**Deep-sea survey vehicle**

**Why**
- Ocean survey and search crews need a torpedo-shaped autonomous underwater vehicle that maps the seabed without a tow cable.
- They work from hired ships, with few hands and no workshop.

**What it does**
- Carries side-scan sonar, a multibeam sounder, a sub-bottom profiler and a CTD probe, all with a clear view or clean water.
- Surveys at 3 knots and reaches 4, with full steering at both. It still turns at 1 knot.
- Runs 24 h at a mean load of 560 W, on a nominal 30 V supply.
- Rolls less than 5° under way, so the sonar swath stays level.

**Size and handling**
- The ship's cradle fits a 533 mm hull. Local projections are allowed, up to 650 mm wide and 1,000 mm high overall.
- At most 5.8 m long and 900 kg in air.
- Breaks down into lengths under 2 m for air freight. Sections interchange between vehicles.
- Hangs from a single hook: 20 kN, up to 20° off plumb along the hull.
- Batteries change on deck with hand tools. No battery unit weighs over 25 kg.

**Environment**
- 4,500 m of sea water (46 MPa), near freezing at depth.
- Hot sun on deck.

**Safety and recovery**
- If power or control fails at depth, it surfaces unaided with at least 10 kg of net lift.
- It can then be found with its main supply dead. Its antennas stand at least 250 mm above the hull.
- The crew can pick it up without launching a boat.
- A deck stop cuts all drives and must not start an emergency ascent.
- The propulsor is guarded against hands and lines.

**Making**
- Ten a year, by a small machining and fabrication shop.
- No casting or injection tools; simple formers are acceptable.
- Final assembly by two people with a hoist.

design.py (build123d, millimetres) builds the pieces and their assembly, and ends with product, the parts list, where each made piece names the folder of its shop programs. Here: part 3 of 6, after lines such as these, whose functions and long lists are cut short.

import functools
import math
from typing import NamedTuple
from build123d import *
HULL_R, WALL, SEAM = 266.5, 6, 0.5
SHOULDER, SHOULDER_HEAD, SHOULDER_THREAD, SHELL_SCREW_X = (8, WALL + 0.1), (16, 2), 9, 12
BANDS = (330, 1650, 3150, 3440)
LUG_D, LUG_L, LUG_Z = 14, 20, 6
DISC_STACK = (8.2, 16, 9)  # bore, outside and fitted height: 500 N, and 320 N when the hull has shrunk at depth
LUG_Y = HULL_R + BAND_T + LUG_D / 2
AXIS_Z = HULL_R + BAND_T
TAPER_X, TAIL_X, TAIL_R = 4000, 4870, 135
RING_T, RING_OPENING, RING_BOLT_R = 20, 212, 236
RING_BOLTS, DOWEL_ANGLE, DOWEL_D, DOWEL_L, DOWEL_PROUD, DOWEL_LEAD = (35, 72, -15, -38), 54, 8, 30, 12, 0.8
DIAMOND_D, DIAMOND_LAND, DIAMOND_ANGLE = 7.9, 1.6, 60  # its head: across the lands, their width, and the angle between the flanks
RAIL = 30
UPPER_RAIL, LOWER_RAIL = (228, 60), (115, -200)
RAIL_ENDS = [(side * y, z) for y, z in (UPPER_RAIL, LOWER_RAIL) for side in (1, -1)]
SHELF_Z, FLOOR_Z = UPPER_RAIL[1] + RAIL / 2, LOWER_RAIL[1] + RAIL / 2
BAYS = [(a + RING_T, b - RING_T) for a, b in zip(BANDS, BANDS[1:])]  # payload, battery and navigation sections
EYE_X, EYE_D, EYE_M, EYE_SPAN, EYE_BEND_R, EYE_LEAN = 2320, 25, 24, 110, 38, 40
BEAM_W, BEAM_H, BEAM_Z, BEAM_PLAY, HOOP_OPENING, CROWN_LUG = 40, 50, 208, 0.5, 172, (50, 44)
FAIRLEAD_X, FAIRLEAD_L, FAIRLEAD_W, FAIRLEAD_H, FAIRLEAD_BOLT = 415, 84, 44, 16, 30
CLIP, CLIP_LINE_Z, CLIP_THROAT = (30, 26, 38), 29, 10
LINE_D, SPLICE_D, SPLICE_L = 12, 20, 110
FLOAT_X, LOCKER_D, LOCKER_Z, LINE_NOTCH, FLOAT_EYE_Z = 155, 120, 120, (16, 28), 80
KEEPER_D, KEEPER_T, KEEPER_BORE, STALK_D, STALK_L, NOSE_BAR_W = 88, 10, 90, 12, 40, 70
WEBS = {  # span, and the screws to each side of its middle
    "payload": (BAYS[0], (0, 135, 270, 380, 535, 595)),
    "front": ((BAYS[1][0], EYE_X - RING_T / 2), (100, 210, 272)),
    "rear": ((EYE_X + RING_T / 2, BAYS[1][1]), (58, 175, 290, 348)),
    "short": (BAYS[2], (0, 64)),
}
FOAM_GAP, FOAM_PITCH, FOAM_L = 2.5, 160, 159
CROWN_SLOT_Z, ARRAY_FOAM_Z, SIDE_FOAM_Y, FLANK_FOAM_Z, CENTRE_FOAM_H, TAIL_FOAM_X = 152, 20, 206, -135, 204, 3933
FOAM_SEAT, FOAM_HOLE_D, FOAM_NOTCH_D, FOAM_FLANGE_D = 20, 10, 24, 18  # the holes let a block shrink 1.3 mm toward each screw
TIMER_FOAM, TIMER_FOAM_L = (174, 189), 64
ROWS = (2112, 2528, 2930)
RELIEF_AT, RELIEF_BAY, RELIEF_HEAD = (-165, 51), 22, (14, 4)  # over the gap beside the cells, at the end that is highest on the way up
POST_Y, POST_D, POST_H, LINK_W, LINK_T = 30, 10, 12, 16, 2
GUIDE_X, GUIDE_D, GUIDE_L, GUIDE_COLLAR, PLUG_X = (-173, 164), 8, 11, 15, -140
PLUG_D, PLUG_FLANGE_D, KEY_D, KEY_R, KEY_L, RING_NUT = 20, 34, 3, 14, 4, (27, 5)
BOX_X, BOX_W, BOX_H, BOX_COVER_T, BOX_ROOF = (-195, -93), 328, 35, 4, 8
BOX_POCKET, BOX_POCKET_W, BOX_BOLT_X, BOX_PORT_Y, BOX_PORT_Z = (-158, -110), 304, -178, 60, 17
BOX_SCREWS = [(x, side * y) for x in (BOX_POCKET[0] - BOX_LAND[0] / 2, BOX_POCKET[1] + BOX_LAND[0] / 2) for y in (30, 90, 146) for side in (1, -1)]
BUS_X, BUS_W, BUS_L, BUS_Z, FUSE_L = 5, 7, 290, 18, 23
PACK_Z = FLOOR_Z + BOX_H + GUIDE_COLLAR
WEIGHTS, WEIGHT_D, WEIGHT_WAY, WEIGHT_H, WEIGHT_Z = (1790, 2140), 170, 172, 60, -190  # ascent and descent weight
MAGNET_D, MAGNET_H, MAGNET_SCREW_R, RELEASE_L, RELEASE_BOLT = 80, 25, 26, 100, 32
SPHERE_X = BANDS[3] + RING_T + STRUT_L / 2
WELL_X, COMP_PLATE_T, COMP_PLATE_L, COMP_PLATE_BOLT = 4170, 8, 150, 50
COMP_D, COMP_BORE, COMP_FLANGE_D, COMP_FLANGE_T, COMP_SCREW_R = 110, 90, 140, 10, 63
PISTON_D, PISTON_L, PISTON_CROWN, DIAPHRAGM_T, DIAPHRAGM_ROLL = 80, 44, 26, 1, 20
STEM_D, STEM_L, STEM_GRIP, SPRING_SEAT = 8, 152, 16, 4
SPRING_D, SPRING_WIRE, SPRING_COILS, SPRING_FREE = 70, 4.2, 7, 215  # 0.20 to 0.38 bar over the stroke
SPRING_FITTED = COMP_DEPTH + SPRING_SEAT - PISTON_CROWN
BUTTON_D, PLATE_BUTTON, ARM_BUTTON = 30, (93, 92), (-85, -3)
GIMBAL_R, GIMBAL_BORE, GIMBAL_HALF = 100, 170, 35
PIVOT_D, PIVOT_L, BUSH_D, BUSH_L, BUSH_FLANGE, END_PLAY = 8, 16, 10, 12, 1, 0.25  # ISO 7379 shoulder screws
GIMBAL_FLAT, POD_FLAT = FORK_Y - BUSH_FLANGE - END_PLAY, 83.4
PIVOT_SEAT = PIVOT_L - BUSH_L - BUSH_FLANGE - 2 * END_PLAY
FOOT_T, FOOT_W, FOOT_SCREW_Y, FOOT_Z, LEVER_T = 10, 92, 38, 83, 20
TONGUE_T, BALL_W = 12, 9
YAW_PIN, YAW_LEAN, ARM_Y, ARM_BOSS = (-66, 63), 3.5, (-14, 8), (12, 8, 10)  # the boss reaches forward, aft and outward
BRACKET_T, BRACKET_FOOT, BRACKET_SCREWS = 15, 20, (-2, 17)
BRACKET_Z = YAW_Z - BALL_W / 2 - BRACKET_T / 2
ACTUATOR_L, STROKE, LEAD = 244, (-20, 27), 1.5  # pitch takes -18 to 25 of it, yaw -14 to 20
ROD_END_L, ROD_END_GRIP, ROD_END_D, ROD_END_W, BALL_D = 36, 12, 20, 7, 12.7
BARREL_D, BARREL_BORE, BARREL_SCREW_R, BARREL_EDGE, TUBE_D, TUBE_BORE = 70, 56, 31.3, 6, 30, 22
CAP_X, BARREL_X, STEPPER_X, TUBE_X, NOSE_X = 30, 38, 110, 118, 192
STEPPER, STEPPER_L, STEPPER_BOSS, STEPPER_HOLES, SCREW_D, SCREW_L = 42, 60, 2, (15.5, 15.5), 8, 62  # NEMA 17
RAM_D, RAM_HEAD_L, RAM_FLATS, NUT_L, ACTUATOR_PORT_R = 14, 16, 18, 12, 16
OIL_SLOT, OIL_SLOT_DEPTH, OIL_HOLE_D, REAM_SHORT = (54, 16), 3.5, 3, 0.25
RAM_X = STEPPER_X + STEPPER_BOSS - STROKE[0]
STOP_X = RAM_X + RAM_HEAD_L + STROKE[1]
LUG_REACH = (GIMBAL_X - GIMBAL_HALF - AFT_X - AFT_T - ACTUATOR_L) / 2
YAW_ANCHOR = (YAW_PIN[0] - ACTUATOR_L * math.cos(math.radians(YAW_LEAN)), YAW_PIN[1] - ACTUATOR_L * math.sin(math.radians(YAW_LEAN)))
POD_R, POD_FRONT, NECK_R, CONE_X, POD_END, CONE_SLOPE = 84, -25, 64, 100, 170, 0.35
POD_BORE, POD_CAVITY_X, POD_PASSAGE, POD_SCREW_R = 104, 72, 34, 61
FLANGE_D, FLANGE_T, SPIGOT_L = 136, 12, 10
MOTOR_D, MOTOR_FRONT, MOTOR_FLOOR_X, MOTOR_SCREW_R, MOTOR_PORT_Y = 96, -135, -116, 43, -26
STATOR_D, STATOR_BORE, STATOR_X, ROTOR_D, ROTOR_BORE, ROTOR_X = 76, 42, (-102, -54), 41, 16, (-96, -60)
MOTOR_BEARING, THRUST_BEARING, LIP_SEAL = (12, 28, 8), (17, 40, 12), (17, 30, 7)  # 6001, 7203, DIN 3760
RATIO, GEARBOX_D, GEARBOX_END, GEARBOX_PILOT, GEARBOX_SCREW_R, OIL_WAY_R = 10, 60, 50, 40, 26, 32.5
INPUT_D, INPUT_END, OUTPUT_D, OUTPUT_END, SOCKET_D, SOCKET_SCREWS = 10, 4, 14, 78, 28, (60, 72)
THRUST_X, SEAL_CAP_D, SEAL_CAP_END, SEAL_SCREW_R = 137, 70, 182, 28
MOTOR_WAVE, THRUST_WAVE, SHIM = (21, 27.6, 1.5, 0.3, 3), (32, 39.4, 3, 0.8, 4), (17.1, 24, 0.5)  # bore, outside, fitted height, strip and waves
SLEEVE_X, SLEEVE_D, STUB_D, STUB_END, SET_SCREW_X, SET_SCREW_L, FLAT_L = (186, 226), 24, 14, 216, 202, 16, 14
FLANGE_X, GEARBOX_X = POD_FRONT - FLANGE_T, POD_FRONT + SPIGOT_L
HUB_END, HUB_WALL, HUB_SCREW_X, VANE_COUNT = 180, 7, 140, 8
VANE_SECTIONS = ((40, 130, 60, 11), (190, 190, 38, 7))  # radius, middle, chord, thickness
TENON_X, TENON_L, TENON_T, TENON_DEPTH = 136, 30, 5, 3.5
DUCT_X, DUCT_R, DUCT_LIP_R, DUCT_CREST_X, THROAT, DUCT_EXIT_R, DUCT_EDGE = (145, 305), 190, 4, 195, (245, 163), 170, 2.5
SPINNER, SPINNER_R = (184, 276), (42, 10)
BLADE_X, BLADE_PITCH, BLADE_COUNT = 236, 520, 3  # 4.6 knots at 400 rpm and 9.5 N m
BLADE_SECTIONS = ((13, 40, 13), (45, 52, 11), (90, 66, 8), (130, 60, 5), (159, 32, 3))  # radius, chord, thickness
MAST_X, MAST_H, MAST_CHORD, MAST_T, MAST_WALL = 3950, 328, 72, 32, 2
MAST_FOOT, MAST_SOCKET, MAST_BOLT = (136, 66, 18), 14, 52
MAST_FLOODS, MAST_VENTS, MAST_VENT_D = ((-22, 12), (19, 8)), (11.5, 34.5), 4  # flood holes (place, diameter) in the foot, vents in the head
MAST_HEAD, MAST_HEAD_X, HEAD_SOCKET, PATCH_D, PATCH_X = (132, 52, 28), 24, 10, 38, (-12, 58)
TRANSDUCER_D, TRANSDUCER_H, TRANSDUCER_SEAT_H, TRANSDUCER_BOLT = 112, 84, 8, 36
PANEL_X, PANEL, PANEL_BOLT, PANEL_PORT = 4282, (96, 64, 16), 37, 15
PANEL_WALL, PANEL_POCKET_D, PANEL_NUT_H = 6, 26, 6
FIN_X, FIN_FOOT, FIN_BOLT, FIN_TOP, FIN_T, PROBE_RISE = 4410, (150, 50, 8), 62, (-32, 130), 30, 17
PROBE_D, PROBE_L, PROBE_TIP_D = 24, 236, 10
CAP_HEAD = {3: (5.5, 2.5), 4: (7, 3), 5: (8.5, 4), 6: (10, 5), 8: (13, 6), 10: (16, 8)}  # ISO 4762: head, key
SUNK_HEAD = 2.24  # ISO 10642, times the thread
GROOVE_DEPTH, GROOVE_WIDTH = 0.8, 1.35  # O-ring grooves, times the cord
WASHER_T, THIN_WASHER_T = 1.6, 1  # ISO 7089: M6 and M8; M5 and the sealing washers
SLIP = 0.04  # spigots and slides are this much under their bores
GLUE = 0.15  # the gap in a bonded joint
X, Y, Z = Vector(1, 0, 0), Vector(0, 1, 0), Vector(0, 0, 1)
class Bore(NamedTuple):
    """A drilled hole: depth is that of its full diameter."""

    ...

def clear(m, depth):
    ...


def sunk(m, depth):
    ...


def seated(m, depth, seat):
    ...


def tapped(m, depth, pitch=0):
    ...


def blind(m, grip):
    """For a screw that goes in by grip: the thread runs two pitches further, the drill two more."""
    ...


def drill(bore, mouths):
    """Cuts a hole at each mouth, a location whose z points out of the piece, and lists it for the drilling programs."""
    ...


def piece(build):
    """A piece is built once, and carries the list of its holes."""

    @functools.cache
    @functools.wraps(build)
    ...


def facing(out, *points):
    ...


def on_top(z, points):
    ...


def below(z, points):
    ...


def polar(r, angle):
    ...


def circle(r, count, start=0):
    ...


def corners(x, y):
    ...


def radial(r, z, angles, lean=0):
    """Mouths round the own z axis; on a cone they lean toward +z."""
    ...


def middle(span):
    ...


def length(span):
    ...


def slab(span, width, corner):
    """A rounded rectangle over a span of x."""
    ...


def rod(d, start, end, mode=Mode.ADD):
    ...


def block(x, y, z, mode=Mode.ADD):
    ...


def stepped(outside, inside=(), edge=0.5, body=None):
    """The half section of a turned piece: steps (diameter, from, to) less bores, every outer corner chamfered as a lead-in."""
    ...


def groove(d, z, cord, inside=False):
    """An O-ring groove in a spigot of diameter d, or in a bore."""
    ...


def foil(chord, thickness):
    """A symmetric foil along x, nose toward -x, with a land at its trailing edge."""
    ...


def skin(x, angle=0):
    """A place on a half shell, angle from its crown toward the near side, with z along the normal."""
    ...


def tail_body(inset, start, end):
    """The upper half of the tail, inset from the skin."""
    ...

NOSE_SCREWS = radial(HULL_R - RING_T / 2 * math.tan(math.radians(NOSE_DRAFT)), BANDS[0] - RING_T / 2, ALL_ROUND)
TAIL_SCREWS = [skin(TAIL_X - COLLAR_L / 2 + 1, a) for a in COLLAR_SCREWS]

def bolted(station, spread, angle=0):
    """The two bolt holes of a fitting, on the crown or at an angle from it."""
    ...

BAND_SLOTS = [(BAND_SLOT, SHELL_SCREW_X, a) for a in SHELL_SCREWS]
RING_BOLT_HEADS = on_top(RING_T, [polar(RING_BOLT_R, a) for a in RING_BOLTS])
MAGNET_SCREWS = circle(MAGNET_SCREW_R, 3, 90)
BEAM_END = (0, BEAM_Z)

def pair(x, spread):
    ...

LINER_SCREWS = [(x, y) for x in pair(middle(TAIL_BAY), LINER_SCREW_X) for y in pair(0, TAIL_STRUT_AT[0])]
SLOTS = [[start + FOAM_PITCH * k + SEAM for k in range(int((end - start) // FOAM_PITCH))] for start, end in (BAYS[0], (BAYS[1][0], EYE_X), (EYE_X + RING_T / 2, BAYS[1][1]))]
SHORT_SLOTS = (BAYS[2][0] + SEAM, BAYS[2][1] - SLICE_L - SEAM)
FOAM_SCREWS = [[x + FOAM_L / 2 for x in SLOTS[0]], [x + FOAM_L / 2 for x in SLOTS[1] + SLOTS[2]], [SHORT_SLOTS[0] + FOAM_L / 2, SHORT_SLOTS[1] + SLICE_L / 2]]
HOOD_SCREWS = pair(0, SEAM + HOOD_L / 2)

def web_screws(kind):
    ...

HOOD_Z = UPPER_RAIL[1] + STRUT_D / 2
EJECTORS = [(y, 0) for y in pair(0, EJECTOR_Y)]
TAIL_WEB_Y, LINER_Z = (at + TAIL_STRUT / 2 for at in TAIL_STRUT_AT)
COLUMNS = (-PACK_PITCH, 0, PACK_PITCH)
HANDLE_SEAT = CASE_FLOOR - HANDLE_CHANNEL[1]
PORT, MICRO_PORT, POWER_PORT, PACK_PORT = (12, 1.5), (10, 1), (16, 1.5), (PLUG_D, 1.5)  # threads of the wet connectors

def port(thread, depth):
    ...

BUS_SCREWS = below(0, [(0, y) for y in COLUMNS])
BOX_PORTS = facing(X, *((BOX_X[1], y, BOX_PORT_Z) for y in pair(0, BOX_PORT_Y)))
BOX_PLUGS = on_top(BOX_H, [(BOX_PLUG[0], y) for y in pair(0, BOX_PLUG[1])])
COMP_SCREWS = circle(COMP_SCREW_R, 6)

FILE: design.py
@piece
def make_piston():
    with BuildPart() as piston:
        revolve(stepped([(PISTON_D, -PISTON_L, 0)], [(SPRING_D + 0.6, -PISTON_L, -PISTON_CROWN)], 1), Axis.Z)
        drill(blind(STEM_D, STEM_GRIP), below(-PISTON_CROWN, [(0, 0)]))
    return piston.part


@piece
def make_piston_stem():
    """Guides the piston, and shows through a drain hole how much oil is left."""
    with BuildPart() as stem:
        revolve(stepped([(STEM_D, -STEM_L, 0)]), Axis.Z)
    return stem.part


STOP_MOUTH = radial(STEM_D, STEM_D / 2, (0,))[0]


@piece
def make_stop_collar():
    """DIN 705 A8."""
    with BuildPart() as collar:
        revolve(stepped([(2 * STEM_D, 0, STEM_D)], [(STEM_D, 0, STEM_D)], 0.3), Axis.Z)
        drill(tapped(4, STEM_D / 2), [STOP_MOUTH])
    return collar.part


@piece
def make_diaphragm():
    t, inner, outer = DIAPHRAGM_T, PISTON_D / 2, COMP_BORE / 2
    with BuildPart() as diaphragm:
        with BuildSketch(Plane.XZ):
            with BuildLine():
                Polyline((inner, -DIAPHRAGM_ROLL), (inner, 0), (0, 0), (0, t), (inner + t, t), (inner + t, -DIAPHRAGM_ROLL))
                SagittaArc((inner + t, -DIAPHRAGM_ROLL), (outer - t, -DIAPHRAGM_ROLL), t - (outer - inner) / 2)
                Polyline((outer - t, -DIAPHRAGM_ROLL), (outer - t, t), (COMP_FLANGE_D / 2, t), (COMP_FLANGE_D / 2, 0), (outer, 0), (outer, -DIAPHRAGM_ROLL))
                SagittaArc((inner, -DIAPHRAGM_ROLL), (outer, -DIAPHRAGM_ROLL), (inner - outer) / 2)
            make_face()
        revolve(axis=Axis.Z)
        drill(clear(5, t), on_top(t, COMP_SCREWS))
    return diaphragm.part


@piece
def make_compensator_spring():
    with BuildPart() as spring:
        rod(SPRING_D, 0, SPRING_FITTED)
        rod(SPRING_D - 2 * SPRING_WIRE, 0, SPRING_FITTED, Mode.SUBTRACT)
    return spring.part


# ======================================================================= Gimbal and actuators
FOOT_SCREWS = [(y, z) for z in pair(0, FOOT_Z) for y in pair(0, FOOT_SCREW_Y)]
PIVOT_BORE = blind(6, PIVOT_SEAT + 11)._replace(seat=(PIVOT_D, PIVOT_SEAT))
YAW_HEAD_Z = POD_FLAT + END_PLAY + BUSH_FLANGE + BUSH_L
BARREL_SCREWS = circle(BARREL_SCREW_R, 6)
RAM_END = ACTUATOR_L - ROD_END_L + ROD_END_GRIP
RAM_SEAL_X, GUIDE_RING_D, GUIDE_RING_X = STOP_X + 4, 16, (NOSE_X - 8, NOSE_X - 2)


@piece
def make_gimbal_ring():
    rim = math.sqrt(GIMBAL_R**2 - GIMBAL_HALF**2)
    with BuildSketch() as outline:
        with BuildLine():
            Polyline((rim, GIMBAL_HALF), (0, GIMBAL_HALF), (0, -GIMBAL_HALF), (GIMBAL_R, -GIMBAL_HALF), (GIMBAL_R, 0))
            RadiusArc((GIMBAL_R, 0), (rim, GIMBAL_HALF), -GIMBAL_R)
        make_face()
    with BuildPart() as ring:
        revolve(stepped([], [(GIMBAL_BORE, -GIMBAL_HALF, GIMBAL_HALF)], 0.5, outline.sketch), Axis.Z)
        block(pair(0, GIMBAL_FLAT), pair(0, HULL_R), pair(0, HULL_R), Mode.INTERSECT)
        drill(blind(6, 10), below(-GIMBAL_HALF, FOOT_SCREWS))
        drill(tapped(6, GIMBAL_FLAT - GIMBAL_BORE / 2)._replace(seat=(PIVOT_D, PIVOT_SEAT)), radial(GIMBAL_FLAT, 0, (0, 180)))
        drill(Bore(BUSH_D, GIMBAL_R - GIMBAL_BORE / 2, seat=(14, GIMBAL_R - YAW_HEAD_Z), reamed=True), radial(GIMBAL_R, 0, (90, 270)))
    return ring.part


LUG_SCREWS = facing(-X, *((-FOOT_T, y, 0) for y in pair(0, FOOT_SCREW_Y)))


def foot():
    with Locations((-FOOT_T / 2, 0)):
        Rectangle(FOOT_T, FOOT_W)


@piece
def make_actuator_lug():
    """One on the ring and one on the bulkhead; its foot stands on x = 0."""
    with BuildPart() as lug:
        with BuildSketch() as sketch:
            foot()
            with Locations((0, BALL_W / 2)):
                Rectangle(LUG_REACH + 9, TONGUE_T, align=(Align.MAX, Align.MIN))
            fillet(sketch.vertices().filter_by(lambda v: abs(v.X + FOOT_T) < 0.01 and abs(v.Y) < FOOT_SCREW_Y), 5)
        extrude(amount=LEVER_T / 2, both=True)
        drill(clear(6, FOOT_T), LUG_SCREWS)
        drill(tapped(6, TONGUE_T), facing(-Y, (-LUG_REACH, BALL_W / 2, 0)))
    return lug.part

@piece
def make_yaw_arm():
    """Reaches forward from the ring and hooks round the yaw actuator to its anchor."""
    anchor = YAW_ANCHOR[0] + GIMBAL_HALF
    front, back, side = anchor - ARM_BOSS[0], anchor + ARM_BOSS[1], YAW_ANCHOR[1] + ARM_BOSS[2]
    with BuildPart() as arm:
        with BuildSketch() as sketch:
            Polygon((0, ARM_Y[0]), (0, ARM_Y[1]), (back, ARM_Y[1]), (back, side), (front, side), (front, ARM_Y[0]), align=None)
            foot()
            fillet(sketch.vertices().filter_by(lambda v: v.X < -1 and abs(abs(v.Y) - FOOT_W / 2) > 0.01), 8)
        extrude(amount=LEVER_T / 2, both=True)
        drill(clear(6, FOOT_T), LUG_SCREWS)
        drill(tapped(6, LEVER_T), below(-LEVER_T / 2, [(anchor, YAW_ANCHOR[1]), ARM_BUTTON]))
    return arm.part


BRACKET_MOUTHS = facing(-X, *((FLANGE_X - BRACKET_FOOT, y, 0) for y in BRACKET_SCREWS))


@piece
def make_yaw_bracket():
    """Stands on the interface plate and leans out to the yaw pin. The stepper's peak bends its foot to 90 MPa at the outer screw."""
    x, y, back = *YAW_PIN, FLANGE_X - BRACKET_FOOT
    with BuildPart() as bracket:
        with BuildSketch() as sketch:
            Polygon((FLANGE_X, -10), (FLANGE_X, 41), (FLANGE_X - 13, 41), (x + 8, y + 9), (x - 9, y + 9), (x - 9, y - 6), (back, 26), (back, -10), align=None)
            fillet(sketch.vertices().filter_by(lambda v: v.X < FLANGE_X - 1 and v.Y > 0), 6)
        extrude(amount=BRACKET_T / 2, both=True)
        drill(clear(6, BRACKET_FOOT), BRACKET_MOUTHS)
        drill(tapped(6, BRACKET_T), on_top(BRACKET_T / 2, [YAW_PIN]))
    return bracket.part


@piece
def make_actuator_housing():
    """The ram's head stops on the motor and on the end of the tube's bore; a slot lets the oil past the motor's face."""
    bores = [(BARREL_BORE, BARREL_X, STEPPER_X), (TUBE_BORE, BARREL_X, STOP_X - 1), (RAM_D + 0.3, BARREL_X, NOSE_X)]
    with BuildPart() as housing:
        revolve(stepped([(BARREL_D, BARREL_X, TUBE_X), (TUBE_D, TUBE_X, NOSE_X)], bores, 0.4), Axis.Z)
        with BuildSketch(Plane.XZ):
            Polygon((BARREL_D / 2, TUBE_X - BARREL_EDGE), (BARREL_D / 2, TUBE_X), (BARREL_D / 2 - BARREL_EDGE, TUBE_X), align=None)
        revolve(axis=Axis.Z, mode=Mode.SUBTRACT)
        rod(TUBE_BORE, STOP_X - 2, STOP_X - REAM_SHORT, Mode.SUBTRACT)
        rod(TUBE_BORE - 0.5, STOP_X - 2, STOP_X, Mode.SUBTRACT)
        groove(RAM_D, RAM_SEAL_X, 2, inside=True)
        rod(GUIDE_RING_D, *GUIDE_RING_X, Mode.SUBTRACT)
        with BuildSketch(Plane.XY.offset(STEPPER_X)):
            SlotOverall(*OIL_SLOT)
        extrude(amount=OIL_SLOT_DEPTH, mode=Mode.SUBTRACT)
        drill(blind(3, 8), below(BARREL_X, BARREL_SCREWS))
        drill(clear(3, TUBE_X - STEPPER_X), on_top(TUBE_X, corners(*STEPPER_HOLES)))
    return housing.part


@piece
def make_actuator_cap():
    boss = ROD_END_L - ROD_END_GRIP
    with BuildPart() as cap:
        revolve(stepped([(14, boss, CAP_X), (BARREL_D, CAP_X, BARREL_X), (BARREL_BORE - SLIP, BARREL_X, BARREL_X + 8)]), Axis.Z)
        groove(BARREL_BORE, BARREL_X + 4, 2)
        drill(blind(6, ROD_END_GRIP), below(boss, [(0, 0)]))
        drill(sunk(3, BARREL_X - CAP_X), below(CAP_X, BARREL_SCREWS))
        drill(port(MICRO_PORT, BARREL_X + 8 - CAP_X), below(CAP_X, [(0, -ACTUATOR_PORT_R)]))
    return cap.part


@piece
def make_ram():
    """The oil passes its head along two flats, and leaves its bore by a cross hole."""
    with BuildPart() as ram:
        revolve(stepped([(TUBE_BORE - 0.1, RAM_X, RAM_X + RAM_HEAD_L), (RAM_D - SLIP, RAM_X, RAM_END)]), Axis.Z)
        block(pair(0, TUBE_BORE), pair(0, RAM_FLATS / 2), (RAM_X, RAM_END), Mode.INTERSECT)
        drill(Bore(OIL_HOLE_D, (RAM_FLATS - SCREW_D) / 2), radial(RAM_FLATS / 2, RAM_X + NUT_L + 2, [90]))
        drill(Bore(SCREW_D + 0.5, SCREW_L + 1, blind=True, seat=(14, NUT_L)), below(RAM_X, [(0, 0)]))
        drill(blind(6, ROD_END_GRIP), on_top(RAM_END, [(0, 0)]))
    return ram.part


@piece
def make_stepper():
    with BuildPart() as motor:
        with BuildSketch(Plane.XY.offset(STEPPER_X)) as face:
            Rectangle(STEPPER, STEPPER)
            chamfer(face.vertices(), 4)
        extrude(amount=-STEPPER_L)
        rod(TUBE_BORE - SLIP, STEPPER_X, STEPPER_X + STEPPER_BOSS)
        rod(SCREW_D + 0.1, STEPPER_X - 30, STEPPER_X + STEPPER_BOSS, Mode.SUBTRACT)
        drill(blind(3, 4), on_top(STEPPER_X, corners(*STEPPER_HOLES)))
    return motor.part


@piece
def make_lead_screw():
    with BuildPart() as screw:
        rod(SCREW_D, STEPPER_X - 29.9, STEPPER_X + SCREW_L)
    return screw.part


@piece
def make_rod_end():
    """ISO 12240-4, male M6; the ball's axis is y and the shank points to +z."""
    with BuildPart() as eye:
        rod(6, 0, ROD_END_L)
        Cylinder(ROD_END_D / 2, ROD_END_W, rotation=(90, 0, 0))
        Sphere(BALL_D / 2 + 0.03, rotation=(90, 0, 0), mode=Mode.SUBTRACT)
    return eye.part


@piece
def make_rod_end_ball():
    with BuildPart() as ball:
        Sphere(BALL_D / 2)
        rod(BALL_D + 1, -BALL_W / 2, BALL_W / 2, Mode.INTERSECT)
        rod(6.05, -BALL_W, BALL_W, Mode.SUBTRACT)
    return ball.part


# ======================================================================= Thruster
def cone_radius(x):
    return NECK_R - CONE_SLOPE * (x - CONE_X)


CONE_LEAN = math.degrees(math.atan(CONE_SLOPE))
VANE_ANGLES = [360 * (i + 0.5) / VANE_COUNT for i in range(VANE_COUNT)]
HUB_SCREW_DEPTH = HUB_WALL * math.cos(math.radians(CONE_LEAN))
HUB_SCREWS = radial(cone_radius(HUB_SCREW_X) + HUB_WALL, HUB_SCREW_X, [360 * i / VANE_COUNT for i in range(VANE_COUNT)], CONE_LEAN)
TENON_SEAT = radial(cone_radius(TENON_X) + HUB_WALL, TENON_X, [0], CONE_LEAN)[0]
POD_SCREWS, MOTOR_SCREWS = circle(POD_SCREW_R, 6), circle(MOTOR_SCREW_R, 6, 30)
GEARBOX_SCREWS, SEAL_SCREWS = circle(GEARBOX_SCREW_R, 4, 45), circle(SEAL_SCREW_R, 4, 22.5)
SET_SCREWS = radial(SLEEVE_D / 2, SET_SCREW_X, (90, 210, 330))
SOCKET_MOUTHS = [mouth for z in SOCKET_SCREWS for mouth in radial(SOCKET_D / 2, z, (90,))]
COLLET_D, COLLET_SCREW = 28, facing(Y, (8.5, 4, GEARBOX_X + 8))[0]
THRUST_END = THRUST_X + 2 * THRUST_BEARING[2]
CLIP_X, SEAL_CAP_X = THRUST_END + SHIM[2], THRUST_END + THRUST_WAVE[2]
CAP_SEAL_X = middle((SEAL_CAP_X, POD_END)) - 0.3
LIP_SEAL_X = SEAL_CAP_END - 3 - LIP_SEAL[2]
MOTOR_BEARINGS = (MOTOR_FLOOR_X - MOTOR_BEARING[2], FLANGE_X - SPIGOT_L)


@piece
def make_swivel_body():
    front, neck = (math.sqrt(POD_R**2 - v**2) for v in (POD_FRONT, NECK_R))
    with BuildSketch() as outline:
        with BuildLine():
            Polyline((NECK_R, neck), (NECK_R, CONE_X), (cone_radius(POD_END), POD_END), (0, POD_END), (0, POD_FRONT), (front, POD_FRONT))
            ThreePointArc((front, POD_FRONT), (POD_R, 0), (NECK_R, neck))
        make_face()
    bores = [(POD_BORE, POD_FRONT, POD_CAVITY_X), (POD_PASSAGE, POD_FRONT, POD_END), (THRUST_BEARING[1], THRUST_X, POD_END)]
    with BuildPart() as body:
        revolve(stepped([], bores, 0.8, outline.sketch), Axis.Z)
        block(pair(0, HULL_R), pair(0, POD_FLAT), pair(0, HULL_R), Mode.INTERSECT)
        drill(PIVOT_BORE, radial(POD_FLAT, 0, (90, 270)))
        drill(blind(5, 13), below(POD_FRONT, POD_SCREWS))
        drill(blind(4, 8), on_top(POD_END, SEAL_SCREWS))
        drill(blind(5, 10), [screw * Pos(0, 0, -HUB_SCREW_DEPTH) for screw in HUB_SCREWS])
    return body.part


@piece
def make_interface_plate():
    """Carries the motor on one side and the gearbox on the other."""
    front = FLANGE_X - SPIGOT_L
    steps = [(STATOR_D - SLIP, front, FLANGE_X), (FLANGE_D, FLANGE_X, POD_FRONT), (POD_BORE - SLIP, POD_FRONT, GEARBOX_X)]
    bores = [(MOTOR_BEARING[1], front, front + MOTOR_BEARING[2]), (22, front, GEARBOX_X), (GEARBOX_PILOT, GEARBOX_X - 3, GEARBOX_X)]
    with BuildPart() as plate:
        revolve(stepped(steps, bores), Axis.Z)
        groove(STATOR_D, FLANGE_X - SPIGOT_L / 2, 2)
        groove(POD_BORE, POD_FRONT + SPIGOT_L / 2, 2)
        drill(sunk(5, FLANGE_T), below(FLANGE_X, POD_SCREWS))
        drill(seated(5, GEARBOX_X - front, 6), below(front, GEARBOX_SCREWS))
        drill(seated(4, GEARBOX_X - FLANGE_X, 6), on_top(GEARBOX_X, MOTOR_SCREWS))
        drill(Bore(OIL_HOLE_D, GEARBOX_X - front), on_top(GEARBOX_X, circle(OIL_WAY_R, 2)))
        drill(tapped(6, FLANGE_T), below(FLANGE_X, [(y, BRACKET_Z) for y in BRACKET_SCREWS]))
    return plate.part


@piece
def make_motor_housing():
    bores = [(STATOR_D, STATOR_X[0], FLANGE_X), (STATOR_D - 6, MOTOR_FLOOR_X, FLANGE_X), (MOTOR_BEARING[1], MOTOR_BEARINGS[0] - MOTOR_WAVE[2], FLANGE_X)]
    with BuildPart() as housing:
        revolve(stepped([(MOTOR_D, MOTOR_FRONT, FLANGE_X)], bores, 0.4), Axis.Z)
        drill(blind(4, 8), on_top(FLANGE_X, MOTOR_SCREWS))
        drill(port(POWER_PORT, MOTOR_FLOOR_X - MOTOR_FRONT), below(MOTOR_FRONT, [(MOTOR_PORT_Y, 0)]))
        drill(blind(6, 8), below(MOTOR_FRONT, [(-MOTOR_PORT_Y, 0)]))
    return housing.part


@piece
def make_rotor_shaft():
    steps = [(MOTOR_BEARING[0], MOTOR_BEARINGS[0], MOTOR_BEARINGS[1] + MOTOR_BEARING[2] + 2), (ROTOR_BORE - SLIP, MOTOR_FLOOR_X, MOTOR_BEARINGS[1]), (20, ROTOR_X[1], ROTOR_X[1] + 5), (INPUT_D, FLANGE_X, INPUT_END)]
    with BuildPart() as shaft:
        revolve(stepped(steps, edge=0.4), Axis.Z)
    return shaft.part


@piece
def make_propeller_shaft():
    start, d = GEARBOX_END + 2, THRUST_BEARING[0]
    steps = [(SOCKET_D, start, OUTPUT_END + 12), (22, start, THRUST_X), (d, start, SLEEVE_X[0]), (STUB_D - 0.02, start, STUB_END)]
    with BuildPart() as shaft:
        revolve(stepped(steps, [(OUTPUT_D + 0.02, start, OUTPUT_END + 1)]), Axis.Z)
        rod(d + 1, CLIP_X, CLIP_X + 1.1, Mode.SUBTRACT)
        rod(d - 0.8, CLIP_X, CLIP_X + 1.1)  # groove for a DIN 471 circlip
        with Locations(*SET_SCREWS):
            Box(FLAT_L, STUB_D, SLEEVE_D - STUB_D + 2, mode=Mode.SUBTRACT)
        drill(tapped(6, (SOCKET_D - OUTPUT_D) / 2), SOCKET_MOUTHS)
        drill(blind(6, 15), on_top(STUB_END, [(0, 0)]))
    return shaft.part


@piece
def make_seal_cap():
    """The lip seal goes in from the oil's side, so that the oil presses it on its shoulder."""
    with BuildPart() as cap:
        revolve(stepped([(THRUST_BEARING[1] - SLIP, SEAL_CAP_X, POD_END), (SEAL_CAP_D, POD_END, SEAL_CAP_END)], [(22, SEAL_CAP_X, SEAL_CAP_END), (LIP_SEAL[1], SEAL_CAP_X, LIP_SEAL_X + LIP_SEAL[2])]), Axis.Z)
        groove(THRUST_BEARING[1], CAP_SEAL_X, 1.5)
        drill(sunk(4, SEAL_CAP_END - POD_END), on_top(SEAL_CAP_END, SEAL_SCREWS))
    return cap.part


@piece
def make_propeller_sleeve():
    with BuildPart() as sleeve:
        revolve(stepped([(SLEEVE_D, *SLEEVE_X)], [(STUB_D, SLEEVE_X[0], STUB_END + 1)], 0.4), Axis.Z)
        drill(clear(6, SLEEVE_X[1] - STUB_END), on_top(SLEEVE_X[1], [(0, 0)]))
        drill(tapped(5, (SLEEVE_D - STUB_D) / 2), SET_SCREWS)
    return sleeve.part


@piece
def make_gearbox():
    with BuildPart() as case:
        revolve(stepped([(GEARBOX_PILOT - SLIP, GEARBOX_X - 2.5, GEARBOX_X), (GEARBOX_D, GEARBOX_X, GEARBOX_END)], [(20.1, GEARBOX_X, GEARBOX_END), (COLLET_D + 1, GEARBOX_X - 3, INPUT_END + 2), (36.1, INPUT_END + 1.9, GEARBOX_END - 7.9)]), Axis.Z)
        drill(blind(5, 9), below(GEARBOX_X, GEARBOX_SCREWS))
        with Locations(COLLET_SCREW):
            rod(7, 0, GEARBOX_D, Mode.SUBTRACT)
    return case.part


@piece
def make_gearbox_input():
    with BuildPart() as collet:
        revolve(stepped([(COLLET_D, GEARBOX_X - 2, INPUT_END + 2), (36, INPUT_END + 2, INPUT_END + 16)], [(INPUT_D, GEARBOX_X - 2, INPUT_END + 1)], 0.6), Axis.Z)
        block((0, COLLET_D), pair(0, 0.5), (GEARBOX_X - 2, INPUT_END), Mode.SUBTRACT)
        drill(seated(3, 11.5, 8), [COLLET_SCREW * Pos(0, 0, 8)])
        drill(tapped(3, 12), [COLLET_SCREW * Pos(0, 0, -4.5)])
    return collet.part


@piece
def make_gearbox_output():
    with BuildPart() as carrier:
        revolve(stepped([(36, INPUT_END + 16.2, GEARBOX_END - 8), (20, GEARBOX_END - 8, GEARBOX_END + 1), (OUTPUT_D, GEARBOX_END, OUTPUT_END)], edge=0.6), Axis.Z)
        block(pair(0, OUTPUT_D), (OUTPUT_D / 2 - 1, OUTPUT_D), (GEARBOX_END + 4, OUTPUT_END), Mode.SUBTRACT)
    return carrier.part


def hub_cone(inner, outer):
    """The half section of a cone round the swivel body's; without an inner wall it is solid."""
    wall = lambda extra: [(0 if extra is None else cone_radius(x) + extra, x) for x in (CONE_X, HUB_END)]
    with BuildSketch(Plane.XZ) as section:
        Polygon(*wall(outer), *reversed(wall(inner)), align=None)
    return section.sketch


@piece
def make_duct_hub():
    with BuildPart() as hub:
        revolve(hub_cone(0, HUB_WALL).rotate(Axis.Z, 180 / VANE_COUNT - 11), Axis.Z)
        with Locations(*(Rot(0, 0, angle) * TENON_SEAT for angle in VANE_ANGLES)):
            Box(TENON_L + 0.3, TENON_T + 0.3, 2 * TENON_DEPTH + 0.3, mode=Mode.SUBTRACT)
        drill(sunk(5, HUB_SCREW_DEPTH), HUB_SCREWS)
    return hub.part


def duct_section():
    lip = Vector(DUCT_R - DUCT_LIP_R - 2, DUCT_X[0] + DUCT_LIP_R)
    outer, inner = (lip + Vector(polar(DUCT_LIP_R, angle)) for angle in (-6, -160))
    with BuildSketch(Plane.XZ) as section:
        with BuildLine():
            ThreePointArc(inner, (lip.X, DUCT_X[0]), outer)
            ThreePointArc(outer, (DUCT_R, DUCT_CREST_X), (DUCT_EXIT_R + DUCT_EDGE, DUCT_X[1]))
            Line((DUCT_EXIT_R + DUCT_EDGE, DUCT_X[1]), (DUCT_EXIT_R, DUCT_X[1]))
            ThreePointArc((DUCT_EXIT_R, DUCT_X[1]), (THROAT[1], THROAT[0]), inner)
        make_face()
    return section.sketch


@piece
def make_duct():
    with BuildPart() as duct:
        revolve(duct_section(), Axis.Z)
    return duct.part


@piece
def make_vane():
    inner = duct_section().edges().sort_by(lambda edge: (edge @ 0.5).X)[0]
    ends = sorted((inner @ 0, inner @ 1), key=lambda p: p.Z)
    with BuildPart() as throat:
        with BuildSketch(Plane.XZ):
            with BuildLine():
                lip, waist, outlet = ((p.X - GLUE, p.Z) for p in (ends[0], inner @ 0.5, ends[1]))
                ThreePointArc(lip, waist, outlet)
                Polyline(outlet, (0, outlet[1]), (0, 0), (lip[0], 0), lip)
            make_face()
        revolve(axis=Axis.Z)
    with BuildPart() as vane:
        loft([Plane((r, 0, x), x_dir=Z, z_dir=X) * foil(chord, thick) for r, x, chord, thick in VANE_SECTIONS])
        add(throat.part, mode=Mode.INTERSECT)
        revolve(hub_cone(None, HUB_WALL).rotate(Axis.Z, 90), Axis.Z, mode=Mode.SUBTRACT)
        with Locations(TENON_SEAT * Pos(0, 0, 1 - TENON_DEPTH / 2)):
            Box(TENON_L, TENON_T, TENON_DEPTH + 2)
    return vane.part


@piece
def make_propeller():
    """The sleeve's set screws stand in its three holes, and key it."""
    sections = [Pos(r, 0, BLADE_X) * Rot(math.degrees(math.atan(BLADE_PITCH / (2 * math.pi * r))), 0, 0) * Plane.YZ.location * foil(chord, thick) for r, chord, thick in BLADE_SECTIONS]
    with BuildPart() as blade:
        loft(sections)
    with BuildPart() as propeller:
        with Locations((0, 0, middle(SPINNER))):
            Cone(*SPINNER_R, length(SPINNER))
        with PolarLocations(0, BLADE_COUNT):
            add(blade.part)
        rod(SLEEVE_D + 0.2, SPINNER[0], SLEEVE_X[1], Mode.SUBTRACT)
        rod(12, *SPINNER, Mode.SUBTRACT)
        with Locations(*SET_SCREWS):
            rod(5.3, -1, SPINNER_R[0], Mode.SUBTRACT)
    return propeller.part


# ======================================================================= Fittings on the hull
def seat_on_hull(station, bolts, height, lead=20):
    """Fits a fitting's underside to the hull, and drills it for its two bolts, which stand square to the skin."""
    here = skin(station).inverse()
    add(here * tail_body(0, 0, TAIL_X), mode=Mode.SUBTRACT)
    drill(clear(6, height + 3)._replace(seat=(13, 4 + SLIP)), fitting_bolts(station, bolts, height + 3))
    if lead:
        rod(lead, -WALL, height, Mode.SUBTRACT)


def fitting_bolts(station, spread, height):
    return [skin(station).inverse() * hole * Pos(0, 0, height) for hole in bolted(station, spread)]


def oval(size):
    with BuildSketch(Plane.XY.offset(size[2])) as sketch:
        SlotOverall(size[0], size[1])
    return sketch.sketch


def mast_section(inset=0):
    """A rounded nose and tapered flanks."""
    nose, tail, half = MAST_T / 2, 6, MAST_CHORD / 2
    lean = math.degrees(math.asin((nose - tail) / (MAST_CHORD - nose - tail)))
    a, b = (Vector(x, 0) + Vector(polar(r - inset, 90 - lean)) for x, r in ((nose - half, nose), (half - tail, tail)))
    with BuildSketch() as section:
        with BuildLine():
            ThreePointArc(a, (inset - half, 0), (a.X, -a.Y))
            Line((a.X, -a.Y), (b.X, -b.Y))
            ThreePointArc((b.X, -b.Y), (half - inset, 0), b)
            Line(b, a)
        make_face()
    return section.sketch


MAST_Z = (MAST_FOOT[2] - MAST_SOCKET, MAST_H - MAST_HEAD[2] + HEAD_SOCKET)
PATCH_H, STROBE_D = 10, 14


@piece
def make_mast_foot():
    """The mast floods and drains through a hole before and one behind its connector."""
    with BuildPart() as plate:
        extrude(oval(MAST_FOOT), -MAST_FOOT[2] - WALL)
        chamfer(plate.edges().group_by(Axis.Z)[-1], 3)
        extrude(Pos(0, 0, MAST_Z[0]) * mast_section(-GLUE), MAST_FOOT[2], mode=Mode.SUBTRACT)
        seat_on_hull(MAST_X, MAST_BOLT, MAST_FOOT[2])
        for x, d in MAST_FLOODS:
            with Locations((x, 0)):
                rod(d, -WALL, MAST_FOOT[2], Mode.SUBTRACT)
    return plate.part


@piece
def make_mast():
    with BuildPart() as blade:
        extrude(mast_section() - mast_section(MAST_WALL), length(MAST_Z))
    return blade.part


@piece
def make_mast_head():
    high = MAST_HEAD[2]
    with BuildPart() as head:
        extrude(Pos(MAST_HEAD_X, 0) * oval(MAST_HEAD), -high)
        fillet(head.edges().group_by(Axis.Z)[0], 8)
        chamfer(head.edges().group_by(Axis.Z)[-1], 2)
        extrude(mast_section(-GLUE), HEAD_SOCKET + GLUE, mode=Mode.SUBTRACT)
        for x, d in ((PATCH_X[0], PATCH_D), (PATCH_X[1], PATCH_D), (middle(PATCH_X), STROBE_D)):
            with Locations((x, 0)):
                rod(d + 0.3, high - PATCH_H + 2, high, Mode.SUBTRACT)
        block((PATCH_X[0] - 4, PATCH_X[1] + 4), pair(0, 4), (HEAD_SOCKET + 2, high - PATCH_H + 2), Mode.SUBTRACT)  # lead way
        block((PATCH_X[0] - 4, middle(PATCH_X)), pair(0, 4), (0, high - PATCH_H + 2), Mode.SUBTRACT)
        with Locations(*((x, 0) for x in MAST_VENTS)):
            rod(MAST_VENT_D, HEAD_SOCKET + 2, high, Mode.SUBTRACT)  # the air leaves at the top
    return head.part


@piece
def make_puck(d, high, edge):
    with BuildPart() as puck:
        rod(d, 0, high)
        fillet(puck.edges().group_by(Axis.Z)[-1], edge)
    return puck.part


@piece
def make_transducer_seat():
    with BuildPart() as seat:
        rod(TRANSDUCER_D - 4, -2 * WALL, TRANSDUCER_SEAT_H)
        add(skin(WELL_X).inverse() * tail_body(0, 0, TAIL_X), mode=Mode.SUBTRACT)
        rod(20, -WALL, TRANSDUCER_SEAT_H, Mode.SUBTRACT)
        drill(clear(6, TRANSDUCER_SEAT_H + 2), fitting_bolts(WELL_X, TRANSDUCER_BOLT, TRANSDUCER_SEAT_H + 1))
    return seat.part


@piece
def make_transducer():
    with BuildPart() as can:
        rod(TRANSDUCER_D, TRANSDUCER_SEAT_H, TRANSDUCER_SEAT_H + TRANSDUCER_H)
        fillet(can.edges().group_by(Axis.Z)[-1], 12)
        drill(blind(6, 12), [mouth * Rot(180, 0, 0) for mouth in fitting_bolts(WELL_X, TRANSDUCER_BOLT, TRANSDUCER_SEAT_H)])
    return can.part


@piece
def make_service_panel():
    with BuildPart() as plate:
        extrude(Pos(0, 0, PANEL[2]) * slab(pair(0, PANEL[0] / 2), PANEL[1], 18), -PANEL[2] - WALL)
        chamfer(plate.edges().group_by(Axis.Z)[-1], 3)
        seat_on_hull(PANEL_X, PANEL_BOLT, PANEL[2], 0)
        drill(Bore(PORT[0] + 0.5, PANEL[2] + 1, seat=(PANEL_POCKET_D, PANEL[2] + 1 - PANEL_WALL)), below(-1, [(x, 0) for x in pair(0, PANEL_PORT)]))
    return plate.part


PROBE_AXIS = Pos(FIN_TOP[0], 0, FIN_TOP[1]) * Rot(0, 90 - PROBE_RISE, 0)
PROBE_GRIP = 34


@piece
def make_probe_fin():
    """Holds the CTD probe clear of the hull's boundary layer; the probe's lead is threaded before its plug is moulded on."""
    with BuildPart() as fin:
        extrude(oval(FIN_FOOT), -FIN_FOOT[2] - WALL)
        seat_on_hull(FIN_X, FIN_BOLT, FIN_FOOT[2], 0)
        loft([Pos(0, 0, FIN_FOOT[2] - 1) * foil(100, FIN_T), Pos(FIN_TOP[0], 0, FIN_TOP[1] - 4) * foil(64, FIN_T - 4)])
        with Locations(PROBE_AXIS):
            rod(PROBE_D + 8, -PROBE_GRIP, PROBE_GRIP)
            rod(PROBE_D + 0.3, -PROBE_GRIP - 10, PROBE_GRIP + 10, Mode.SUBTRACT)
        rod(12, -2 * WALL, FIN_FOOT[2], Mode.SUBTRACT)  # lead way
        with Locations(Rot(0, math.degrees(math.atan2(*FIN_TOP)), 0)):
            rod(10, -WALL, math.hypot(*FIN_TOP), Mode.SUBTRACT)
    return fin.part


@piece
def make_probe():
    start = -PROBE_GRIP - 12
    with BuildPart() as probe:
        with BuildSketch(Plane.XZ):
            with BuildLine():
                Polyline((PROBE_D / 2, start + PROBE_D / 2), (PROBE_D / 2, start + PROBE_L / 2), (PROBE_TIP_D / 2, start + PROBE_L), (0, start + PROBE_L), (0, start))
                RadiusArc((0, start), (PROBE_D / 2, start + PROBE_D / 2), -PROBE_D / 2)
            make_face()
        revolve(axis=Axis.Z)
    return probe.part


@piece
def make_fairlead():
    """An open clip: a haul on the line plucks it out, and it then leads straight to the eye."""
    with BuildPart() as plate:
        extrude(oval((FAIRLEAD_L, FAIRLEAD_W, FAIRLEAD_H)), -FAIRLEAD_H - WALL)
        fillet(plate.edges().group_by(Axis.Z)[-1], 3)
        extrude(Pos(0, 0, FAIRLEAD_H) * slab(pair(0, CLIP[0] / 2), CLIP[1], 4), CLIP[2] - FAIRLEAD_H)
        with Locations((0, 0, CLIP_LINE_Z)):
            Cylinder(LINE_D / 2 + 0.25, FAIRLEAD_L, rotation=(0, 90, 0), mode=Mode.SUBTRACT)
        block(pair(0, CLIP[0]), pair(0, CLIP_THROAT / 2), (CLIP_LINE_Z, CLIP[2]), Mode.SUBTRACT)
        seat_on_hull(FAIRLEAD_X, FAIRLEAD_BOLT, FAIRLEAD_H, 0)
    return plate.part


# ======================================================================= Standard parts
def socket(key, top, depth):
    with BuildSketch(Plane.XY.offset(top)) as recess:
        RegularPolygon(key / 2, 6, major_radius=False)
    extrude(recess.sketch, -depth, mode=Mode.SUBTRACT)


@piece
def cap_screw(m, long):
    head, key = CAP_HEAD[m]
    with BuildPart() as screw:
        rod(m, -long, 0)
        rod(head, 0, m)
        socket(key, m, m / 2)
    return screw.part


@piece
def flange_screw(m, long, flange):
    head, key = CAP_HEAD[m]
    with BuildPart() as screw:
        revolve(stepped([(m, -long, 0), (flange, 0, WASHER_T), (head, 0, m + 1)], edge=0.3), Axis.Z)
        socket(key, m + 1, m / 2)
    return screw.part


@piece
def button_screw(m, long):
    """ISO 7380."""
    head, high, key = {4: (7.6, 2.2, 2.5), 6: (10.5, 3.3, 4)}[m]
    with BuildPart() as screw:
        rod(m, -long, 0)
        rod(head, 0, high)
        fillet(screw.edges().group_by(Axis.Z)[-1], 0.7 * high)
        socket(key, high, 0.6 * high)
    return screw.part


@piece
def sunk_screw(m, long):
    head = SUNK_HEAD * m / 2
    with BuildPart() as screw:
        with BuildSketch(Plane.XZ):
            Polygon((0, 0), (0, -long), (m / 2, -long), (m / 2, m / 2 - head), (head, 0), align=None)
        revolve(axis=Axis.Z)
        socket(CAP_HEAD[m][1] - 0.5 - 0.5 * (m > 4) - (m > 8), 0, 0.44 * m)
    return screw.part


@piece
def set_screw(m, long):
    with BuildPart() as screw:
        rod(m, -long, 0)
        socket(m / 2, 0, 0.4 * long)
    return screw.part


@piece
def shoulder_screw():
    """Its shoulder ends at z = 0."""
    with BuildPart() as screw:
        revolve(stepped([(6, -11, 0), (PIVOT_D - 0.02, 0, PIVOT_L), (13, PIVOT_L, PIVOT_L + 5.5)], edge=0.3), Axis.Z)
        socket(4, PIVOT_L + 5.5, 3.3)
    return screw.part


@piece
def shell_screw():
    """Its shoulder ends at z = 0, and is 0.1 longer than a shell is thick."""
    top = SHOULDER[1] + SHOULDER_HEAD[1]
    with BuildPart() as screw:
        revolve(stepped([(6, -SHOULDER_THREAD, 0), (SHOULDER[0], 0, SHOULDER[1]), (SHOULDER_HEAD[0], SHOULDER[1], top)], edge=0.3), Axis.Z)
        socket(4, top, 3.3)
    return screw.part


@piece
def relief_valve():
    with BuildPart() as valve:
        revolve(stepped([(MICRO_PORT[0], -HANDLE_SEAT, 0), (RELIEF_HEAD[0], 0, RELIEF_HEAD[1])]), Axis.Z)
        socket(5, RELIEF_HEAD[1], 3)
    return valve.part


def hexagon(flats, start, end):
    with BuildSketch(Plane.XY.offset(start)) as outline:
        RegularPolygon(flats / 2, 6, major_radius=False)
    extrude(outline.sketch, end - start)


@piece
def nut(m, flats, high):
    with BuildPart() as body:
        hexagon(flats, 0, high)
        rod(m, 0, high, Mode.SUBTRACT)
    return body.part


@piece
def sleeve(bore, outside, long, edge=0.3):
    with BuildPart() as body:
        revolve(stepped([(outside, 0, long)], [(bore, 0, long)] if bore else [], edge), Axis.Z)
    return body.part


@piece
def diamond_pin():
    """Its head starts at z = 0 and its shank follows. The lands face along y, and the flanks are relieved toward x."""
    land = math.sqrt(DIAMOND_D**2 - DIAMOND_LAND**2) / 2
    waist = DIAMOND_LAND / 2 + land * math.tan(math.radians(DIAMOND_ANGLE / 2))
    with BuildPart() as pin:
        revolve(stepped([(DIAMOND_D, 0, DOWEL_PROUD), (DOWEL_D, DOWEL_PROUD, DOWEL_L)], edge=0), Axis.Z)
        ends = pin.edges().filter_by(GeomType.CIRCLE).group_by(Axis.Z)
        chamfer(ends[0] + ends[-1], DOWEL_LEAD)
        with BuildSketch() as relief:
            Polygon((waist, 0), (DIAMOND_LAND / 2, land), (DOWEL_D, land), (DOWEL_D, -land), (DIAMOND_LAND / 2, -land), align=None)
            mirror(about=Plane.YZ)
        extrude(relief.sketch, DOWEL_PROUD, dir=Z, mode=Mode.SUBTRACT)
    return pin.part


@piece
def lock_nut():
    """ISO 7040 M6, with its nylon ring."""
    with BuildPart() as body:
        hexagon(10, 0, 5.2)
        rod(9.4, 0, 7)
        rod(6, 0, 7, Mode.SUBTRACT)
    return body.part


def washer(bore, outside, thick=WASHER_T):
    return sleeve(bore, outside, thick, 0)

@piece
def split_ring(bore, outside, long):
    with BuildPart() as ring:
        revolve(stepped([(outside, 0, long)], [(bore, 0, long)], 0), Axis.Z)
        block(pair(0, 1.5), (0, outside), (0, long), Mode.SUBTRACT)
    return ring.part


@piece
def flanged_bush():
    with BuildPart() as bush:
        revolve(stepped([(BUSH_D, 0, BUSH_L), (15, -BUSH_FLANGE, 0)], [(PIVOT_D + 0.04, -BUSH_FLANGE, BUSH_L)], 0.2), Axis.Z)
    return bush.part


@piece
def spacer(m, flats, long, stud):
    with BuildPart() as post:
        hexagon(flats, 0, long)
        rod(m, -stud, 0)
        drill(blind(m, 2 * m + 0.5), on_top(long, [(0, 0)]))
    return post.part


@piece
def connector(thread, flats, stem, plug, bore=0):
    """A wet bulkhead connector with its cable plug mated or, with a bore, a hose fitting."""
    with BuildPart() as body:
        revolve(stepped([(thread, -stem, 0), (flats - 3, 0, plug)]), Axis.Z)
        hexagon(flats, 0, 6)
        if bore:
            rod(bore, -stem, plug, Mode.SUBTRACT)
    return body.part


ELBOW_NOSE = Pos(0, 0, 19) * Rot(0, 90, 0)


@piece
def elbow(thread, flats, stem, bore):
    """An adjustable hose elbow, whose lock nut sets the way that its nose points."""
    with BuildPart() as body:
        revolve(stepped([(thread, -stem, 0), (flats - 3, 0, 31)]), Axis.Z)
        hexagon(flats, 0, 6)
        with Locations(ELBOW_NOSE):
            rod(flats - 5, 0, 30)
            rod(bore - 0.2, 0, 30, Mode.SUBTRACT)
        rod(bore, -stem, 25, Mode.SUBTRACT)
    return body.part


@piece
def wave_washer(bore, outside, fitted, thick, waves):
    rise, steps = (fitted + 0.2 - thick) / 2, 8 * waves
    height = lambda k: thick / 2 + rise * (1 + math.cos(2 * math.pi * k / 8))
    with BuildSketch() as strip:
        Rectangle((outside - bore) / 2, thick)
    with BuildPart() as spring:
        loft([Rot(0, 0, 360 * k / steps) * Pos((bore + outside) / 4, 0, height(k)) * Plane.XZ.location * strip.sketch for k in range(1, steps)])
    return spring.part


@piece
def o_ring(bore, cord):
    with BuildPart() as ring:
        Torus((bore + cord) / 2, cord / 2)
    return ring.part


def seal_bore(d, cord):
    """The bore of the O-ring that lies in a spigot's groove."""
    return round(d - 2 * GROOVE_DEPTH * cord, 1)


# ======================================================================= Places
HULL = Pos(0, 0, AXIS_Z)
OVER = Rot(180, 0, 0)
HALVES = (HULL, HULL * OVER)


def across(x, y=0, z=0, way=1, on=HULL):
    """A place whose z runs along the hull, aft or forward, and whose y points up."""
    return on * Plane((x, y, z), x_dir=(0, way, 0), z_dir=(way, 0, 0)).location


def each(frames, places):
    frames = [frames] if isinstance(frames, Location) else frames
    return [frame * place for frame in frames for place in places]


def lifted(places, z):
    return [place * Pos(0, 0, z) for place in places]


# Frames and rails
nose_ring = across(BANDS[0], way=-1)
joining_rings = [across(x, way=way) for a, b in zip(BANDS, BANDS[1:]) for x, way in ((a, 1), (b, -1))]
tail_ring = across(BANDS[3])
all_rings = [nose_ring, *joining_rings, tail_ring]
ring_bolts = each(all_rings, RING_BOLT_HEADS)
dowels, diamond_pins = (each(all_rings[k::2], [Pos(*polar(RING_BOLT_R, DOWEL_ANGLE), -DOWEL_PROUD)]) for k in (0, 1))
rails = [HULL * Pos(0, y, z) for y, z in RAIL_ENDS]
webs = {kind: [HULL * Pos(middle(span), 0, 0) * Rot(0, 0, turn) for turn in (0, 180)] for kind, (span, _) in WEBS.items()}
web_screw_places = [screw for kind in WEBS for screw in each(webs[kind], web_screws(kind))]
rail_screws = each(joining_rings, below(0, RAIL_ENDS))
hoop = across(EYE_X - RING_T / 2)
hoop_screws = [place * facing(Y * side, (EYE_X, side * RAIL / 2, 0))[0] for place, side in zip(rails, (1, -1, 1, -1))]
beam_end_screws = each(joining_rings[2:4], below(0, [BEAM_END]))
eye_nuts = [HULL * Pos(x, 0, BEAM_Z) * turn * Pos(0, 0, BEAM_H / 2) for turn in (Location(), OVER) for x in pair(EYE_X, EYE_SPAN / 2)]

# Shells and bands
nose_screws = each(across(0), NOSE_SCREWS)
bands = [half * Pos(x, 0, 0) * Rot(0, 0, 180 * (x == BANDS[3])) for x in BANDS for half in HALVES]
shell_screws = lifted(each(bands[::2] + bands[1::2], [skin(x, angle) for _, x, angle in BAND_SLOTS]), -WALL)
tail_screws = lifted(each(HALVES, TAIL_SCREWS), -WALL)
band_lugs, band_nuts = (each(bands[k::2], [Pos(0, y, LUG_Z) for y in pair(0, LUG_Y)]) for k in (0, 1))
band_springs = lifted(band_lugs, LUG_L)
band_bolts = lifted(band_springs, DISC_STACK[2])

# Foam
short_slot = middle(BAYS[2]) - FOAM_L / 2
top_foam_places = [across(x) for x in (*SLOTS[0][1:], SHORT_SLOTS[0])]
flank = lambda stations: [across(x) for x in stations] + [across(x + FOAM_L, way=-1) for x in stations]
SIDE_FOAM = [*SLOTS[0][:4], *SLOTS[0][5:], SLOTS[1][0], short_slot]
FLANK_FOAM = [*SLOTS[0][:3], SLOTS[0][7], *SLOTS[1], *SLOTS[2], short_slot]
KEEL_FOAM = [SLOTS[0][7], middle(WEIGHTS) - FOAM_L / 2, *SLOTS[2]]
side_foam_places, array_foam_places, flank_foam_places = flank(SIDE_FOAM), flank(SLOTS[0][4:5]), flank(FLANK_FOAM)
centre_foam_places = [across(x, 0, SHELF_Z - 1 - CENTRE_FOAM_H / 2) for x in (SLOTS[0][7], BAYS[1][0])] + [across(TAIL_FOAM_X, 0, CENTRE_FOAM_H / 2 - LINER_Z)]
half_foam_places, eye_foam_places = flank(SLOTS[1][:-1] + SLOTS[2][1:]), flank([SLOTS[1][-1], SLOTS[2][0]])
timer_foam_places = [across(SLOTS[1][0] + FOAM_L, side * (SIDE_FOAM_Y - TIMER_FOAM[0] / 2), SHELF_Z - 1 - TIMER_FOAM[1] / 2) for side in (1, -1)]
over_rails = lambda foot, stations: on_top(foot + FOAM_SEAT, [(x, y) for x in stations for y in pair(0, UPPER_RAIL[0])])
foam_screws = each(HULL, over_rails(SHELF_Z, sum(FOAM_SCREWS, [])) + over_rails(HOOD_Z, [SPHERE_X + x for x in HOOD_SCREWS]))
liner_screws = each(HALVES, on_top(LINER_Z + FOAM_SEAT, LINER_SCREWS))

# Nose float
keeper = across(FLOAT_X)
float_magnet = across(FLOAT_X + KEEPER_T + MAGNET_H)
FLOAT_POST_L = BANDS[0] - RING_T - FLOAT_X - KEEPER_T - MAGNET_H
float_posts = each(float_magnet, on_top(0, MAGNET_SCREWS))
post_screws = lifted(float_posts, FLOAT_POST_L + RING_T)
ejectors = each(keeper, on_top(0, EJECTORS))

# Batteries
boxes = [HULL * Pos(row, 0, FLOOR_Z) for row in ROWS]
bearers = [box * Pos(GUIDE_X[1], 0, 0) for box in boxes]
box_screws = each(boxes, below(0, BOX_SCREWS))
box_bolts = each(boxes, on_top(BOX_H, [(x, y) for x in (BOX_BOLT_X, GUIDE_X[1]) for y in pair(0, LOWER_RAIL[0])]))
box_ports, box_plugs = each(boxes, BOX_PORTS), each(boxes, BOX_PLUGS)
sockets = each(boxes, [Pos(PLUG_X, y, BOX_H) for y in COLUMNS])
bus_bars = each(boxes, [Pos(x, 0, BUS_Z - LINK_T) for x in pair(PLUG_X, BUS_X)])
bus_screws = each(bus_bars, BUS_SCREWS)
socket_nuts = lifted(sockets, -BOX_ROOF - RING_NUT[1])
trunk_fuses = each(boxes, [Pos(PLUG_X + BUS_X, y + 3, BUS_Z) for y in pair(0, BOX_PORT_Y)])
guide_pins = each(boxes, [Pos(x, y, BOX_H) for x in GUIDE_X for y in COLUMNS])
packs = [HULL * Pos(row, y, PACK_Z) for row in ROWS for y in COLUMNS]
